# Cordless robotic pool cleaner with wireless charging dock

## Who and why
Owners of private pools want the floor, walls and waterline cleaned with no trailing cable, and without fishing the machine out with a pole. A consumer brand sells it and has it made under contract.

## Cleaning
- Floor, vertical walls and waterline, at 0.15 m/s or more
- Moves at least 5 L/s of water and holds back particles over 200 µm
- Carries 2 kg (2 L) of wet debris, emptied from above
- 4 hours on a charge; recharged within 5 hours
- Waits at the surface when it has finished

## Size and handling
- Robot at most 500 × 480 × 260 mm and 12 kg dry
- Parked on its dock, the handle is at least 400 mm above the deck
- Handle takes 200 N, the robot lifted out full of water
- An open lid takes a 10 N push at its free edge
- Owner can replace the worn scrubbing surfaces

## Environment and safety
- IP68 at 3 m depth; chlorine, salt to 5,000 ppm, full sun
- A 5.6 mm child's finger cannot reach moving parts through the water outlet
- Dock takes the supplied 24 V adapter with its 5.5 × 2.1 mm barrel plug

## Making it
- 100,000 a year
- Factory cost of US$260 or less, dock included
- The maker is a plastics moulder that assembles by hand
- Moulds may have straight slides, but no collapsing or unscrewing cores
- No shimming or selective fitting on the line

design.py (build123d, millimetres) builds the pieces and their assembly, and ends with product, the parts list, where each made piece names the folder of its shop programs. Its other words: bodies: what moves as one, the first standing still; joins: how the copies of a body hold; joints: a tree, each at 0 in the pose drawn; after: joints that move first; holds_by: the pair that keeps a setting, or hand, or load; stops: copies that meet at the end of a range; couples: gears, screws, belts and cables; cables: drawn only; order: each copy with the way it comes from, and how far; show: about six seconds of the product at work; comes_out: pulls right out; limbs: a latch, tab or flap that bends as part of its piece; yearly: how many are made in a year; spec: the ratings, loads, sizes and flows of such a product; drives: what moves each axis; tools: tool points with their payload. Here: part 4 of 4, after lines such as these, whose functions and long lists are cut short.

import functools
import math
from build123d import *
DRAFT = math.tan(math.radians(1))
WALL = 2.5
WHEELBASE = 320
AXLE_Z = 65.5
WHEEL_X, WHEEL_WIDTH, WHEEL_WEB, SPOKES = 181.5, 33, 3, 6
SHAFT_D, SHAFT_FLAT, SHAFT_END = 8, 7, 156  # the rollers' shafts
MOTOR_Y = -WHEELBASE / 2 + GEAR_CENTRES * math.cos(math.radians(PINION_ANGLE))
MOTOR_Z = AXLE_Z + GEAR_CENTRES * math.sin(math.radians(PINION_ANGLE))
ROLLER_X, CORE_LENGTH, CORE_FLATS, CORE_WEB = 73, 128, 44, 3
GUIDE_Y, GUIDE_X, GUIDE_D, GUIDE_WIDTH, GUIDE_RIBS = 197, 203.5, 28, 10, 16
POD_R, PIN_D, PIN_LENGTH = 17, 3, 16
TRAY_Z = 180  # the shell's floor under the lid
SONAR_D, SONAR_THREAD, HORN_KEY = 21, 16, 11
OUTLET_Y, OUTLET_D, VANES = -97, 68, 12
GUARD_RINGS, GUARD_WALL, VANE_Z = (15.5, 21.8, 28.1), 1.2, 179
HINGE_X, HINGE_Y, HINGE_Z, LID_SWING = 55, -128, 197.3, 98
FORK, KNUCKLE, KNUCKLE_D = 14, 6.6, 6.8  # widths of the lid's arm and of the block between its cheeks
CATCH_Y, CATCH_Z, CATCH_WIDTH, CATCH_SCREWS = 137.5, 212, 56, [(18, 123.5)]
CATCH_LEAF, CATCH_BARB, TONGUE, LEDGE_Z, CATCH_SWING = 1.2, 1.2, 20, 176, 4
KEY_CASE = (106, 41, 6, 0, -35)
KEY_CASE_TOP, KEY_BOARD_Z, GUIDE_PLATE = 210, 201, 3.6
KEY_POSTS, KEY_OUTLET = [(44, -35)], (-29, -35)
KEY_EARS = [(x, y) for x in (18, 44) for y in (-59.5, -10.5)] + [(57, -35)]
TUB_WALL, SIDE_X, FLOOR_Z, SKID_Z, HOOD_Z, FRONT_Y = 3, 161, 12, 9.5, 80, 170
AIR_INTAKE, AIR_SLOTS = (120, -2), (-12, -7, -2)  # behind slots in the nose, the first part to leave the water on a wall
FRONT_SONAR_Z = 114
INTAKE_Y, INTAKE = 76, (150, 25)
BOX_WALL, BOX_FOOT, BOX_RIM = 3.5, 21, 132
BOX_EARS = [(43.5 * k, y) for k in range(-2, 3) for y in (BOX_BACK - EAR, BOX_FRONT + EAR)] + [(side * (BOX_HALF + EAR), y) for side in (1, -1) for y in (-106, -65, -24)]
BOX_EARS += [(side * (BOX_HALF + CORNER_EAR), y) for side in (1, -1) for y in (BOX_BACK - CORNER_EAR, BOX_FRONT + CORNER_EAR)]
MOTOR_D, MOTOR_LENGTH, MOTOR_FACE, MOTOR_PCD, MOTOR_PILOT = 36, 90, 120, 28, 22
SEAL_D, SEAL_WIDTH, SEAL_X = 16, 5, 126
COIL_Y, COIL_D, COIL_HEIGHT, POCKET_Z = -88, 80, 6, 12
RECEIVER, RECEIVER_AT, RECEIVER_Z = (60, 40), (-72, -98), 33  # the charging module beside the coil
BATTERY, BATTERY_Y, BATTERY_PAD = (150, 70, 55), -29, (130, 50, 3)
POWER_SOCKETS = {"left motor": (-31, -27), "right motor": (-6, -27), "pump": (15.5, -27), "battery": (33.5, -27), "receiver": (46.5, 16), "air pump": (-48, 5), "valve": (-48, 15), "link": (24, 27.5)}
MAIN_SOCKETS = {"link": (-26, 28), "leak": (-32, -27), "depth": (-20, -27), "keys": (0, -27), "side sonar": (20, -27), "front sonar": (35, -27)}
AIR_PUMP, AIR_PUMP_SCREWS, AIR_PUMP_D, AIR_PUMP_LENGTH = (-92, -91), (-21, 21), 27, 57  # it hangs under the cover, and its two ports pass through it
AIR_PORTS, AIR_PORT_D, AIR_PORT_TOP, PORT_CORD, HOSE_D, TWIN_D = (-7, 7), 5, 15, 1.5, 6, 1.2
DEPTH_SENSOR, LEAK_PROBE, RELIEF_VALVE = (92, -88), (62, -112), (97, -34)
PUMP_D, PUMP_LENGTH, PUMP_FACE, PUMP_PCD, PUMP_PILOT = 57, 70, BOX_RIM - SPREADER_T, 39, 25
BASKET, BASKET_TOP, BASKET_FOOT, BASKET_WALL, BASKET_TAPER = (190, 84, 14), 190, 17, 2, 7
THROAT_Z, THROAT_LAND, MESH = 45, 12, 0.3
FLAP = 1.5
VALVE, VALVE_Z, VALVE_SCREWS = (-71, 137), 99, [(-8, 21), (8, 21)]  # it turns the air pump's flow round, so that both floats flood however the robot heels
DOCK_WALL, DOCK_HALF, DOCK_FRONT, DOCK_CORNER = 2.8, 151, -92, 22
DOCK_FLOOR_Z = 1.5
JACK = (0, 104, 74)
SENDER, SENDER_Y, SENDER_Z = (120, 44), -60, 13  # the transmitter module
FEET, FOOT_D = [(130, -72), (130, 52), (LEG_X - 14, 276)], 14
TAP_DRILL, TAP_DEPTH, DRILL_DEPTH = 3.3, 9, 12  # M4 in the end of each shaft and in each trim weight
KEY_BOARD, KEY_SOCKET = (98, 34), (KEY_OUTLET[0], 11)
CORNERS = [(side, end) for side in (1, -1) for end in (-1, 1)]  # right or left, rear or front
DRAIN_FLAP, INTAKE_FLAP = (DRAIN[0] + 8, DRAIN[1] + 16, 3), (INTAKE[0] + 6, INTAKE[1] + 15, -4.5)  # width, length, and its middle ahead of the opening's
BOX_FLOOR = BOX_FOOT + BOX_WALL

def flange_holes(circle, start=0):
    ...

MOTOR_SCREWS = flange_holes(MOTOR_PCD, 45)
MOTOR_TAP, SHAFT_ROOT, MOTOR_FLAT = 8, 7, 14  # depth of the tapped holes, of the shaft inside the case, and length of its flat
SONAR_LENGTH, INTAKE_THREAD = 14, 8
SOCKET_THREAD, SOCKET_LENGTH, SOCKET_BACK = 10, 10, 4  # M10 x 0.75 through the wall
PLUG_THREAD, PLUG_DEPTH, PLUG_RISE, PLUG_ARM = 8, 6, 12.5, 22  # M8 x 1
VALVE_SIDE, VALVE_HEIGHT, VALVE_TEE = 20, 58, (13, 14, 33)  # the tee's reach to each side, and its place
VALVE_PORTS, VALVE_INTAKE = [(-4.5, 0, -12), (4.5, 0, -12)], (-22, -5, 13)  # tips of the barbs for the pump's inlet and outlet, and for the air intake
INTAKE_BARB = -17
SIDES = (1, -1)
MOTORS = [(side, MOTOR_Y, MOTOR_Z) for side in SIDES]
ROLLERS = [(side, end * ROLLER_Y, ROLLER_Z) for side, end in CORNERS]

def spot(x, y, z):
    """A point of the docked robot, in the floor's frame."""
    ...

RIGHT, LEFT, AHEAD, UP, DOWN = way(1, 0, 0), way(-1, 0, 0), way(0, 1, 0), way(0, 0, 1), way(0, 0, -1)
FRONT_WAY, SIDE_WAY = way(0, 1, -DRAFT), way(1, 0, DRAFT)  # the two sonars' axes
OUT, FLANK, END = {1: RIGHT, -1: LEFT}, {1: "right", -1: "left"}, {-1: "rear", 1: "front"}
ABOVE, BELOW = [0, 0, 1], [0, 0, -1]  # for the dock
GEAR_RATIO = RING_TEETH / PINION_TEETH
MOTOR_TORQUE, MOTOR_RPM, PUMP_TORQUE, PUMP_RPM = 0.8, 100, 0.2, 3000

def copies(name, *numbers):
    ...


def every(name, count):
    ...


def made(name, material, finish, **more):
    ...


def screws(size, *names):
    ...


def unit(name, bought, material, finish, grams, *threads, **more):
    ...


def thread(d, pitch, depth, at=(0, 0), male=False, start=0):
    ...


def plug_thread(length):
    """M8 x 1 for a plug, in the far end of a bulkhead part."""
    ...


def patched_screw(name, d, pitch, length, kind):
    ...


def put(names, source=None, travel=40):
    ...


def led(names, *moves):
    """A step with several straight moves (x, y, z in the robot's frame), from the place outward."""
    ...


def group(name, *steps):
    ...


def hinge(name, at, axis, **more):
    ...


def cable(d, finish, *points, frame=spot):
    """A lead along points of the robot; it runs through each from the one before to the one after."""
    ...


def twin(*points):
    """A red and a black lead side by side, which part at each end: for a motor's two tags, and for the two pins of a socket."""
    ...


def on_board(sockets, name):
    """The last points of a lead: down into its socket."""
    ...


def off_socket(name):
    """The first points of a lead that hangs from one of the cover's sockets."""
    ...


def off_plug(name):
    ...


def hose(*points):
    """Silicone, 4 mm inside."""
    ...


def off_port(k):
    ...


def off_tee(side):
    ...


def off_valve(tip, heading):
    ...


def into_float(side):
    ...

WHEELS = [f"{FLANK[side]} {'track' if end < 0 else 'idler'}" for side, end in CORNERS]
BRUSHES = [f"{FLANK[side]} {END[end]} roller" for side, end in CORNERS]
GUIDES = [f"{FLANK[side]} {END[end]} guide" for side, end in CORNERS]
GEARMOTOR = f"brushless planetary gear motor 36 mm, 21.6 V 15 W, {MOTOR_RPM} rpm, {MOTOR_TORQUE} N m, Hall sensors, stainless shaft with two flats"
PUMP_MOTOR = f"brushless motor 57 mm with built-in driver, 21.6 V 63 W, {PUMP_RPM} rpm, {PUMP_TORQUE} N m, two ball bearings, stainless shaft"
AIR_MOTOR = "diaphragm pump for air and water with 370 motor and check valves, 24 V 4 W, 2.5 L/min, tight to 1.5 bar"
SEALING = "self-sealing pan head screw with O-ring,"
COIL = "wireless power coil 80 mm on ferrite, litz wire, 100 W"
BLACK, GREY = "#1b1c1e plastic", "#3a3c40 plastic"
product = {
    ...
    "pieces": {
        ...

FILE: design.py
        **made("Dry box", "PC-ABS V0", "light grey plastic"), **made("Box cover", "PC-ABS V0", "light grey plastic"), **made("Box gasket", "silicone", "red rubber"), **made("Board carrier", "PC-ABS V0", GREY), **made("Battery pad", "foam", "black rubber"), **made("Sensor ring", "foam", "black rubber"),
        **made("Power board", "FR4", "green plastic"), **made("Main board", "FR4", "green plastic"), **made("Key board", "FR4", "green plastic"),
        **made("Impeller", "PP-GF30", BLACK), **made("Pump duct", "PP-GF30", BLACK), **made("Float", "HDPE", "white plastic"),
        **made("Basket", "PP", GREY), **made("Basket lid", "PP", GREY), **made("Intake flap", "silicone", "grey rubber"), **made("Drain flap", "silicone", "black rubber"), **made("Weep flap", "silicone", "black rubber"),
        **made("Dock body", "ASA", BLACK), **made("Dock back", "ASA", BLACK), **made("Right leg", "PA6-GF30", BLACK), **made("Left leg", "PA6-GF30", BLACK),
        **screws("TAPPING 2.9x9.5", "Keeper screw", "Air pump screw", "Receiver screw", "Board screw", "Frame screw", "Grip screw", "Key case screw", "Key board screw", "Arm screw", "Block screw", "Catch screw", "Transmitter screw"),
        **screws("TAPPING 2.9x13", "Light guide screw"), **screws("TAPPING 3.5x13", "Support screw", "Box screw", "Carrier screw", "Valve screw", "Leg screw"),
        **screws("TAPPING 3.5x16", "Nose screw", "Dock screw"), **screws("TAPPING 4.2x16", "Cap screw", "Box foot screw", "Duct screw", "Grille screw", "Tail screw", "Scoop screw"),
        **patched_screw("Gearmotor screw", 3, 0.5, 14, SEALING), **patched_screw("Pump screw", 4, 0.7, 12, SEALING), **patched_screw("Shaft screw", 4, 0.7, 10, "pan head screw"), **patched_screw("Weight screw", 4, 0.7, 10, "pan head screw"),
        **screws(f"ISO2338 {PIN_D}x{PIN_LENGTH}", "Guide pin"), **screws(f"ISO2338 {PIN_D}x{FORK}", "Hinge pin"),
        **screws("ISO4035 M8x1", "Jack nut", "Intake nut"), **screws("ISO4035 M10x1", "Depth sensor nut", "Relief nut"), **screws("ISO4035 M10x0.75", "Socket nut"), **screws("ISO4035 M16x1.5", "Sonar nut"),
        "Port O-ring": {"bought": f"ORING {AIR_PORT_D}x{PORT_CORD}", "material": "rubber EPDM", "finish": "black rubber"}, "Jack": {"bought": "JACK 5.5x2.1"}, "Foot": {"bought": f"FOOT {FOOT_D}x{DOCK_FLOOR_Z}"},
        **unit("Gearmotor", GEARMOTOR, "steel and zinc", "steel", 420, *(thread(3, 0.5, MOTOR_TAP, at) for at in MOTOR_SCREWS)),
        **unit("Gearmotor shaft", GEARMOTOR, "stainless steel 316", "stainless steel", 12),
        **unit("Pump motor", PUMP_MOTOR, "steel and aluminium", "aluminium", 650, *(thread(4, 0.7, MOTOR_TAP, at) for at in flange_holes(PUMP_PCD))),
        **unit("Pump shaft", PUMP_MOTOR, "stainless steel 316", "stainless steel", 18, thread(4, 0.7, TAP_DEPTH)),
        **unit("Air pump", AIR_MOTOR, "steel and plastic", "steel", 65), **unit("Air pump rotor", AIR_MOTOR, "stainless steel", "stainless steel", 1),
        **unit("Shaft seal", f"rotary shaft seal {SHAFT_D} x {SEAL_D} x {SEAL_WIDTH}, type A, FKM, stainless spring", "rubber FKM", "black rubber", 2),
        **unit("Battery", "lithium-ion pack 6S 21.6 V 10 Ah with protection board and two thermistors", "cells in shrink sleeve", "blue plastic", 1300),
        **unit("Receiver coil", COIL, "copper and ferrite", "copper", 110), **unit("Transmitter coil", COIL, "copper and ferrite", "copper", 110),
        **unit("Transmitter", "wireless power transmitter module 24 V 88 W with foreign object detection, controlled by its receiver", "FR4", "green plastic", 70),
        **unit("Receiver", "wireless power receiver module, 27 V 3 A regulated, with rectifier, clamp and load-modulation link to its transmitter", "FR4", "green plastic", 30),
        **unit("Sonar", "underwater ultrasonic range sensor M16, potted, with face seal and M8 socket, 5 V 0.1 W, IP68", "PBT", BLACK, 14, thread(SONAR_THREAD, 1.5, SONAR_LENGTH, male=True), plug_thread(SONAR_LENGTH)),
        **unit("Depth sensor", "pressure sensor 2 bar M10 with O-ring, 3.3 V, IP68", "stainless steel 316", "stainless steel", 12, thread(10, 1, SONAR_LENGTH, male=True)),
        **unit("Leak probe", "water leak probe with two electrodes, self-adhesive, 3.3 V", "FR4", "green plastic", 2),
        **unit("Relief valve", "pressure relief valve M10 with O-ring, opens outward at 0.15 bar, IP68", "stainless steel 316", "stainless steel", 10, thread(SOCKET_THREAD, 1, SOCKET_LENGTH, male=True)),
        **unit("Socket", "circular connector M8, keyed panel socket with O-ring and leads, rear mount, 30 V 1.5 A, IP68", "stainless steel 316", "stainless steel", 8, thread(SOCKET_THREAD, 0.75, SOCKET_LENGTH, male=True), plug_thread(SOCKET_LENGTH)),
        **unit("Plug", "circular cable plug M8, keyed, angled, moulded on its lead, 30 V 1.5 A, IP68", "TPU and stainless steel", BLACK, 6, thread(PLUG_THREAD, 1, PLUG_DEPTH, male=True)),
        **unit("Air intake", "bulkhead air vent M8 with hydrophobic ePTFE membrane and barb for 4 mm hose, watertight to 0.6 bar", "PP", "white plastic", 4, thread(INTAKE_THREAD, 1, 8, male=True)),
        **unit("Vent valve", "solenoid valve 5/2 for air and water, direct acting with spring return, 24 V 2 W, potted, IP68, with three barbs and a barbed tee for 4 mm hose", "PPS and stainless steel", BLACK, 55),
        **unit("Filter mesh", "polypropylene filter mesh 150 um, welded sleeve", "PP fabric", "white fabric", 7),
    },
    "bodies": {
        "chassis": ["Chassis-1"],
        **{name: [f"Wheel-{k}"] for k, name in enumerate(WHEELS, 1)},
        **{f"{FLANK[side]} motor": [f"Gearmotor shaft-{k}", f"Coupling-{k}", f"Drive pinion-{k}"] for k, side in enumerate(SIDES, 1)},
        **{name: [f"Roller shaft-{k}", f"Roller core-{k}", *copies("Roller brush", 2 * k - 1, 2 * k), f"Pinion-{k}", f"Shaft screw-{k}"] for k, name in enumerate(BRUSHES, 1)},
        **{name: [f"Guide wheel-{k}"] for k, name in enumerate(GUIDES, 1)},
        "impeller": ["Pump shaft-1", "Impeller-1", "Shaft screw-5"],
        "air pump": ["Air pump rotor-1"],
        "lid": ["Lid-1", "Lid catch-1", *every("Hinge arm", 2), *every("Hinge pin", 2), *every("Arm screw", 4), *every("Catch screw", 2)],
        "basket": ["Basket-1", "Filter mesh-1", "Basket lid-1", "Intake flap-1"],
    },
    "joins": [
        ["Chassis-1", "Dock body-1", "rests"],
        *([f"Roller core-{k}", f"Roller shaft-{k}", "overmould"] for k in range(1, 5)),
        *([f"Roller brush-{k}", f"Roller core-{(k + 1) // 2}", "snap"] for k in range(1, 9)),
        *([name, "Chassis-1", "snap"] for name in every("Pinion bush", 6) + every("Side cover", 2)),
        *([name, "Dry box-1", "press"] for name in every("Shaft seal", 4)), *([name, "Box cover-1", "press"] for name in copies("Shaft seal", 5, 6)),
        ["Tail insert-1", "Shell-1", "glue"], ["Battery pad-1", "Dry box-1", "glue"], ["Leak probe-1", "Dry box-1", "glue"], ["Sensor ring-1", "Dry box-1", "glue"], ["Heat spreader-1", "Box cover-1", "glue"],
        *([name, "Chassis-1", "snap"] for name in every("Drain flap", 2) + every("Weep flap", 3)), ["Intake flap-1", "Basket-1", "snap"], ["Basket lid-1", "Basket-1", "snap"],
        ["Filter mesh-1", "Basket-1", "weld"],  # ultrasonic, round each window
        ["Receiver coil-1", "Dry box-1", "glue"], ["Transmitter coil-1", "Dock body-1", "glue"],
        *([name, "Dock back-1", "glue"] for name in every("Foot", 4)), ["Foot-5", "Right leg-1", "glue"], ["Foot-6", "Left leg-1", "glue"],
    ],
    "joints": [
        *(hinge(name, (side * WHEEL_X, end * WHEELBASE / 2, AXLE_Z), LEFT) for name, (side, end) in zip(WHEELS, CORNERS)),
        *(hinge(f"{FLANK[side]} motor", (side * MOTOR_FACE, y, z), LEFT) for side, y, z in MOTORS),
        *(hinge(name, (side * ROLLER_X, y, z), LEFT) for name, (side, y, z) in zip(BRUSHES, ROLLERS)),
        *(hinge(name, (side * GUIDE_X, end * GUIDE_Y, AXLE_Z), UP) for name, (side, end) in zip(GUIDES, CORNERS)),
        hinge("impeller", (0, OUTLET_Y, PUMP_FACE), UP),
        hinge("air pump", (*AIR_PUMP, BOX_RIM - AIR_PUMP_LENGTH), UP),
        hinge("lid", (0, HINGE_Y, HINGE_Z), RIGHT, range=[0, LID_SWING], after={"catch": CATCH_SWING}, holds_by=["Lid catch-1", "Shell-1"]),
        {"name": "basket", "type": "slide", "on": "chassis", "moves": "basket", "at": spot(0, INTAKE_Y, BASKET_TOP), "axis": UP, "range": [0, 200], "comes_out": True, "holds_by": "hand", "after": {"catch": CATCH_SWING, "lid": LID_SWING}},
    ],
    "stops": [{"joint": "lid", "at": 0, "between": ["Lid-1", "Shell-1"]}, *({"joint": "lid", "at": LID_SWING, "between": [f"Hinge arm-{k}", f"Hinge block-{k}"]} for k in (1, 2)),
              {"joint": "basket", "at": 0, "between": ["Basket-1", "Shell-1"]}],
    "couples": [
        *({"follows": f"{FLANK[side]} motor", "drive": f"{FLANK[side]} track", "ratio": GEAR_RATIO, "between": [f"Drive pinion-{k}", f"Wheel-{2 * k - 1}"]} for k, side in enumerate(SIDES, 1)),
        *({"follows": f"{FLANK[side]} idler", "drive": f"{FLANK[side]} track", "between": copies("Wheel", 2 * k, 2 * k - 1), "belt": f"Track-{k}"} for k, side in enumerate(SIDES, 1)),
        *({"follows": roller, "drive": wheel, "ratio": GEAR_RATIO, "between": [f"Pinion-{k}", f"Wheel-{k}"]} for k, (roller, wheel) in enumerate(zip(BRUSHES, WHEELS), 1)),
    ],
    "limbs": [
        {"name": "catch", "of": "Lid catch-1", "box": [[-CATCH_WIDTH, -45, -2.5], [CATCH_WIDTH, -3.5, 3]], "at": spot(0, CATCH_Y - CATCH_LEAF / 2, CATCH_Z - 3.5), "axis": LEFT, "range": [0, CATCH_SWING]},
        {"name": "intake flap", "of": "Intake flap-1", "box": [[-90, -10, 0], [90, 25, 2]], "at": spot(0, INTAKE_Y + INTAKE_FLAP[2] - 10, THROAT_Z + FLAP / 2), "axis": RIGHT, "range": [0, 70]},
    ],
    "drives": [
        *({"joint": f"{FLANK[side]} track", "by": [f"Gearmotor-{k}", f"Gearmotor shaft-{k}"], "rated": 2.7, "peak": 5.4, "speed": round(6 * MOTOR_RPM / GEAR_RATIO)} for k, side in enumerate(SIDES, 1)),
        {"joint": "impeller", "by": ["Pump motor-1", "Pump shaft-1"], "rated": PUMP_TORQUE, "peak": 0.28, "speed": 6 * PUMP_RPM},
        {"joint": "air pump", "by": ["Air pump-1", "Air pump rotor-1"], "rated": 0.004, "peak": 0.012, "speed": 24000},
    ],
    "tools": [{"on": "Basket-1", "at": spot(0, INTAKE_Y, (BASKET_FOOT + BASKET_TOP) / 2), "payload_kg": 2}],  # 2 L of wet debris
    # Rails: VBAT 21.6 V (18 to 25.2 V), 6 A at the motors' ratings, from the pack through a 10 A fuse and a transistor that cuts all drives. The power key gives that
    #        a pulse through a capacitor and the dock wakes it; then only the controller holds it on, and can let go whatever a key does.
    #        5 V 2 A from the power board's step-down converter; 3.3 V 1 A from the main board's.
    #        Charging: dock jack, transmitter, the two coils, receiver (27 V; it tells the transmitter how much it needs), and the power board's charger, socket "receiver".
    #        The charger runs from the receiver alone: it precharges a flat pack, holds 3 A and then 25.2 V, ends at 0.3 A, and watches the pack's second thermistor.
    # Gearmotors (1 A, 2 A peak): a driver each on the power board, which the controller commutates by all three Hall sensors; eight cores, sockets "left motor" and "right motor". No brakes.
    # Pump motor (3.5 A, 5 A peak): its own driver, four cores to socket "pump". Air pump (0.2 A) and vent valve (0.1 A): a transistor each, sockets "air pump" and "valve".
    # Keys, both sonars and the valve are plugged into sealed sockets on the shut box; the leads from the top are long enough to lift it by 150 mm.
    # Depth sensor and leak probe reach the main board inside the box, and the two inertial units are on that board.
    # Power: the drivers hold the speeds, so the motors' ratings are their limits. On the floor the pump runs at 2300 rpm and takes 38 W, tracks and brushes 9 W, the rest 4 W: 4 h.
    #        On a wall it runs at 2500 rpm, 5.8 L/s and 50 W. It then loses 10 W, which warm its flange 14 K above the water.
    # Air: on a wall, with the nose out of the water, the pump blows the floats through the valve; its check valves keep them full.
    #      At rest the valve joins the air intake to the pump's inlet, and its outlet to the floats. Switched on for a dive, it joins the floats to the inlet and the outlet to its exhaust: the pump draws the air out.
    "cables": [
        cable(4, "red rubber", (-40, BATTERY_Y - BATTERY[1] / 2, 50), (-40, -67, 52), (-38, -80, 65), (-36, -94, 93), (-32, -83, 119), (-27, -66, 119), *on_board(POWER_SOCKETS, "battery")),
        cable(3, "black rubber", (-12, COIL_Y - 12, POCKET_Z + WALL + COIL_HEIGHT), (-16, -100, 25), (-25, -100, 33), (-40, -99, 38), (RECEIVER_AT[0] + 20, RECEIVER_AT[1], RECEIVER_Z + 6)),
        cable(3, "red rubber", (RECEIVER_AT[0] + 12, RECEIVER_AT[1] + 8, RECEIVER_Z + 8), (-55, -89, 45), (-40, -84, 48), (-21, -74, 56), (-16, -69, 84), (-14, -59, 118), (-11, -28, 123), *on_board(POWER_SOCKETS, "receiver")),
        cable(4, "black rubber", (10, OUTLET_Y, PUMP_FACE - PUMP_LENGTH), (7, -99, 56), (-7, -104, 47), (-31, -105, 52), (-45, -101, 74), (-46, -90, 119), (-43, -67, 120), *on_board(POWER_SOCKETS, "pump")),
        cable(4, "black rubber", (MOTOR_FACE - MOTOR_LENGTH, MOTOR_Y, MOTOR_Z), (26, -135, 95), (7, -141, 107), (-17, -139, 117), (-47, -121, 122), (-65, -95, 125), (-69, -73, 125), (-67, -62, 118), *on_board(POWER_SOCKETS, "right motor")),
        cable(4, "black rubber", (MOTOR_LENGTH - MOTOR_FACE, MOTOR_Y, MOTOR_Z), (-25, -133, 88), (-18, -130, 75), (-25, -123, 57), (-67, -116, 52), (-102, -113, 67), (-119, -104, 92), (-117, -84, 123), (-97, -63, 124), *on_board(POWER_SOCKETS, "left motor")),
        *twin((AIR_PUMP[0] - 8, AIR_PUMP[1], BOX_RIM - AIR_PUMP_LENGTH), (-106, -78, 60), (-116, -62, 67), (-121, -57, 102), (-113, -38, 122), *on_board(POWER_SOCKETS, "air pump")),
        cable(2.5, "red rubber", *off_socket("valve"), (-52, -28, 111), (-59, -3, 111), (-79, -3, 123), (-94, -19, 123), (-101, -21, 116), *on_board(POWER_SOCKETS, "valve")),
        cable(3, "grey rubber", *on_board(POWER_SOCKETS, "link")[::-1], (-24, -2, 116), (21, -2, 118), *on_board(MAIN_SOCKETS, "link")),
        cable(2.5, "grey rubber", (*DEPTH_SENSOR, BOX_FOOT + SONAR_LENGTH), (88, -90, 40), (70, -94, 52), (52, -94, 66), (41, -93, 88), (39, -83, 117), (38, -64, 117), *on_board(MAIN_SOCKETS, "depth")),
        cable(2, "grey rubber", (*LEAK_PROBE, BOX_FLOOR + 3), (60, -110, 30), (48, -99, 42), (35, -83, 60), (31, -79, 89), (28, -72, 113), (26, -62, 113), *on_board(MAIN_SOCKETS, "leak")),
        cable(3, "grey rubber", *off_socket("keys"), (55, -28, 112), (75, -9, 108), (95, -24, 115), (83, -46, 120), (64, -55, 114), *on_board(MAIN_SOCKETS, "keys")),
        cable(2.5, "grey rubber", *off_socket("side sonar"), (53, -92, 103), (58, -96, 73), (84, -93, 76), (84, -80, 110), (78, -62, 109), *on_board(MAIN_SOCKETS, "side sonar")),
        cable(2.5, "grey rubber", *off_socket("front sonar"), (83, -95, 98), (90, -94, 74), (106, -82, 79), (102, -76, 111), (95, -64, 112), *on_board(MAIN_SOCKETS, "front sonar")),
        cable(1.2, "grey rubber", (KEY_SOCKET[0], KEY_CASE[4] + KEY_SOCKET[1], KEY_BOARD_Z), (-29, -27, 195), (-29, -32, 191), (*KEY_OUTLET, TRAY_Z + WALL + SOCKET_BACK)),
        cable(4.5, "grey rubber", *off_plug("key case"), (-22, 11, 163), (9, 21, 170), (36, -10, 171), (13, -43, 162), (-17, -21, 151), (0, 18, 148), (38, 18, 152), *off_plug("keys")[::-1]),
        cable(4, "grey rubber", *off_plug("side"), (117, 137, 111), (103, 117, 113), (105, 69, 149), (94, 28, 166), (77, -4, 167), (72, -40, 159), *off_plug("side sonar")[::-1]),
        cable(4, "grey rubber", *off_plug("front"), (70, 141, 109), (97, 121, 108), (105, 70, 128), (102, 14, 151), (97, -38, 156), *off_plug("front sonar")[::-1]),
        cable(3.5, "grey rubber", (VALVE[0] - VALVE_SIDE / 2, VALVE[1], VALVE_Z + 48), (-86, 134, 149), (-98, 122, 156), (-104, 96, 166), (-102, 45, 172), (-85, 22, 168), (-58, 7, 157), *off_plug("valve")[::-1]),
        hose(*((-AIR_INTAKE[0], FRONT_Y + INTAKE_BARB - run, FRONT_SONAR_Z + AIR_INTAKE[1]) for run in (0, 2)), (-115, 140, 112), (-107, 134, 112), *off_valve(VALVE_INTAKE, (-1, 0, 0))[::-1]),

        hose(*off_valve(VALVE_PORTS[0], (0, 0, -1)), (-84, 129, 68), (-97, 112, 65), (-102, 87, 85), (-103, 48, 132), (-103, 10, 160), (-101, -38, 172), (-100, -76, 170), *off_port(0)[::-1]),
        hose(*off_port(1), (-85, -74, 171), (-88, -38, 169), (-94, -5, 155), (-101, 31, 131), (-103, 79, 76), (-95, 111, 56), (-76, 131, 64), *off_valve(VALVE_PORTS[1], (0, 0, -1))[::-1]),
        hose(*off_tee(1), (-20, 147, 136), (52, 136, 147), (96, 149, 149), (120, 145, 162), *into_float(1)),
        hose(*off_tee(-1), (-102, 150, 136), (-123, 145, 158), *into_float(-1)),
        cable(3.5, "red rubber", (*JACK[:2], JACK[2] + 13), (0, 103, 91), (1, 96, 101), (4, 83, 103), (7, 72, 90), (10, 64, 50), (16, 50, 19), (22, 0, 17), (28, -30, 20), (30, SENDER_Y + 14, SENDER_Z + 6), frame=lambda *p: p),
        cable(3.5, "black rubber", (-20, SENDER_Y + 16, SENDER_Z + 8), (-20, -28, 20), (-20, 10, 17), (-20, 52, 21), (-20, 76, 60), (-16, 94, 104), spot(-10, COIL_Y - 12, SKID_Z - DOCK_WALL - COIL_HEIGHT), frame=lambda *p: p),
    ],
    "order": [
        group("dock shell", put("Dock body-1"), put("Transmitter coil-1", DOWN, 120)),
        put("Dock back-1"), put(["Right leg-1", "Left leg-1"], BELOW, 130), put(every("Leg screw", 4), ABOVE, 200), put(every("Foot", 6), BELOW, 10),
        put("Transmitter-1", ABOVE, 60), put(every("Transmitter screw", 4), ABOVE), put("Jack-1", BELOW, 100), put("Jack nut-1", ABOVE, 150),
        put("@dock shell", ABOVE, 250), put(every("Dock screw", 6), BELOW, 220),
        *(group(name, put(f"Roller shaft-{k}"), put(f"Roller core-{k}", OUT[side], 160), put(f"Roller brush-{2 * k - 1}", OUT[side], 90), put(f"Roller brush-{2 * k}", OUT[-side], 90)) for k, (name, (side, _)) in enumerate(zip(BRUSHES, CORNERS), 1)),
        *(group(f"{END[end]} row", put(f"Roller support-{k}"), *(put(f"@{FLANK[side]} {END[end]} roller", OUT[side]) for side in SIDES)) for k, end in enumerate((-1, 1), 1)),
        *(group(f"{FLANK[corners[0][1]]} cover", put(f"Side cover-{n}"), *(step for k, side in corners for step in (
            group(f"guide {k}", put(f"Guide wheel-{k}"), put(f"Guide pin-{k}", UP)), put(f"@guide {k}", OUT[-side]), put(f"Pin keeper-{k}", OUT[-side]), put(copies("Keeper screw", 2 * k - 1, 2 * k), OUT[-side]))))
          for n, corners in enumerate(([(1, 1), (2, 1)], [(3, -1), (4, -1)]), 1)),
        group("pump", put("Box cover-1"), put("Heat spreader-1", DOWN, 70), put(every("Socket", 4), DOWN), put(every("Socket nut", 4), UP), put("Relief valve-1", UP), put("Relief nut-1", DOWN),
              put(every("Port O-ring", 2), DOWN, 70), put(["Air pump-1", "Air pump rotor-1"], DOWN, 80), put(every("Air pump screw", 2), DOWN, 80),
              put(["Pump motor-1", "Pump shaft-1"], DOWN, 70), put(every("Pump screw", 4), UP, 60),
              put("Shaft seal-5", UP, 45), put("Shaft seal-6", UP, 45), put("Impeller-1", UP), put("Shaft screw-5", UP), put("Pump duct-1", UP), put(every("Duct screw", 4), UP, 50)),
        group("box", put("Dry box-1"), put("Receiver coil-1", UP, 130), put("Receiver-1", UP, 120), put(every("Receiver screw", 4), UP, 120), put("Leak probe-1", UP, 120), put("Depth sensor-1", DOWN), put("Sensor ring-1", DOWN), put("Depth sensor nut-1", UP, 120),
              *(step for k, side in enumerate(SIDES, 1) for step in (
                  group(f"drive {k}", put([f"Gearmotor-{k}", f"Gearmotor shaft-{k}"]), put(f"Motor seat-{k}", OUT[side])),
                  led(f"@drive {k}", (-28 * side, 0, 0), (0, 0, 70)), put(copies("Gearmotor screw", *range(4 * k - 3, 4 * k + 1)), OUT[side], 50),
                  put(f"Shaft seal-{2 * k - 1}", OUT[side]), put(f"Shaft seal-{2 * k}", OUT[side]))),
              put("Battery pad-1", UP, 120), put("Battery-1", UP, 120), put("Board carrier-1", UP, 110), put(every("Carrier screw", 4), UP, 110), put(["Power board-1", "Main board-1"], UP, 60), put(every("Board screw", 8), UP, 60),
              put("Box gasket-1", UP), put("@pump", UP, 80), put(every("Box screw", len(BOX_EARS)), UP, 80)),
        group("keys", put("Key case-1"), put("Socket-5", UP), put("Socket nut-5", DOWN), put("Key board-1", UP), put(every("Key board screw", 2), UP), put("Key support-1", UP), put("Key bar-1", UP),
              put("Light guide-1", UP), put(every("Light guide screw", 2 * len(KEY_EARS)), UP)),
        group("handle", put("Handle frame-1"), put("Handle grip-1", DOWN, 90), put(every("Grip screw", 4), DOWN, 90)),
        group("filter", put("Basket-1"), put("Filter mesh-1", UP, 180), put("Intake flap-1", UP, 170), put("Basket lid-1", UP)),
        *(group(f"hinge {k}", put(f"Hinge block-{k}"), put(f"Hinge arm-{k}", UP), put(f"Hinge pin-{k}", OUT[side])) for k, side in enumerate(SIDES, 1)),
        group("lid", put("Lid-1"), put("@hinge 1", DOWN), put("@hinge 2", DOWN), put(every("Arm screw", 4), DOWN), put("Lid catch-1", DOWN), put(every("Catch screw", 2), DOWN)),
        group("top", put("Shell-1"), put("Tail insert-1", UP, 90), put("Sonar horn-1", SIDE_WAY), put("Sonar-1", SIDE_WAY, 55), led("Sonar nut-1", (-14, 0, -14 * DRAFT), (0, 0, -50)),
              put("@keys", UP, 80), put(every("Key case screw", 2), DOWN, 60), put("Plug-5", DOWN, 50), led("Plug-6", (-10, 0, -10 * DRAFT), (0, 0, -50)),
              put("Outlet grille-1", UP, 60), put(every("Grille screw", 2), DOWN, 60),
              put("@handle", UP, 100), put(every("Frame screw", 8), DOWN, 80), put("@filter", UP, 220), put("@lid", UP, 70), put(every("Block screw", 4), DOWN, 180)),
        group("robot", put("Chassis-1"), put(every("Drain flap", 2) + every("Weep flap", 3), DOWN), put("@rear row", DOWN, 100), put("@front row", DOWN, 100), put(every("Support screw", 4), UP, 80),
              put("Sonar-2", FRONT_WAY, 70), led("Sonar nut-2", (0, -16, 16 * DRAFT), (0, 0, 50)), led("Plug-7", (0, -10, 10 * DRAFT), (0, 0, 50)), put("Air intake-1", FRONT_WAY, 70), led("Intake nut-1", (0, -20, 20 * DRAFT), (0, 0, 50)),
              put("Nose-1", FRONT_WAY, 70), led(every("Nose screw", 4), (0, -25, 25 * DRAFT), (0, 0, 60)), put("Vent valve-1", UP, 70), put(every("Valve screw", 2), UP, 90),
              *(step for k in (1, 2) for step in (put(f"Trim weight-{k}", UP, 150), put(f"Weight screw-{k}", DOWN))), put("@box", UP, 150), put(every("Box foot screw", 4), DOWN),
              *(step for k, side in enumerate(SIDES, 1) for step in (
                  put(copies("Pinion bush", k, 2 * k + 1, 2 * k + 2), OUT[side], 55), put(f"Coupling-{k}", OUT[side], 60), put(f"Drive pinion-{k}", OUT[side], 55),
                  put(copies("Pinion", 2 * k - 1, 2 * k), OUT[side], 55), put(copies("Shaft screw", 2 * k - 1, 2 * k), OUT[side], 55),
                  put(copies("Wheel", 2 * k - 1, 2 * k), OUT[side]), put(copies("Wheel cap", 2 * k - 1, 2 * k), OUT[side]), put(copies("Cap screw", 2 * k - 1, 2 * k), OUT[side]),
                  put(f"Track-{k}", OUT[side], 45), put(f"@{FLANK[side]} cover", OUT[side], 60))),
              put(every("Float", 2), UP, 170), put(every("Plug", 4), UP), put("@top", UP, 180), put(every("Tail screw", 2), DOWN, 160), put(every("Scoop screw", 4), UP, 120)),
        put("@robot", ABOVE, 280),
    ],
    "show": [
        {"move": {"right track": 260, "left track": 260, "impeller": 2160, "intake flap": 50}, "seconds": 1.7, "steady": True},
        {"move": {"right track": 400, "left track": 120, "impeller": 3600, "air pump": 1440}, "seconds": 1, "steady": True},
        {"move": {"intake flap": 0, "catch": CATCH_SWING}, "seconds": 0.2},
        {"move": {"lid": LID_SWING}, "seconds": 0.9},
        {"move": {"basket": 150}, "seconds": 0.8},
        {"move": {"basket": 0}, "seconds": 0.7},
        {"move": {"lid": 0}, "seconds": 0.8},
    ],
    "spec": {
        "grams": 10470 + 1350,
        "size": [435, None, None], "volts": 21.6, "watts": 54, "ip": 68, "run_hours": 4,
        "flows": [{"of": "water", "bar": 0.1, "in": spot(0, INTAKE_Y, SKID_Z + 3), "out": spot(18, OUTLET_Y + 10, VANE_Z - 2), "open": {"intake flap": 50}}],
        "loads": [{"on": "Handle grip-1", "newtons": 200, "way": AHEAD}, {"in": "Dry box-1", "bar": 0.3}],  # the flooded robot lifted out, and 3 m of water
    },
}
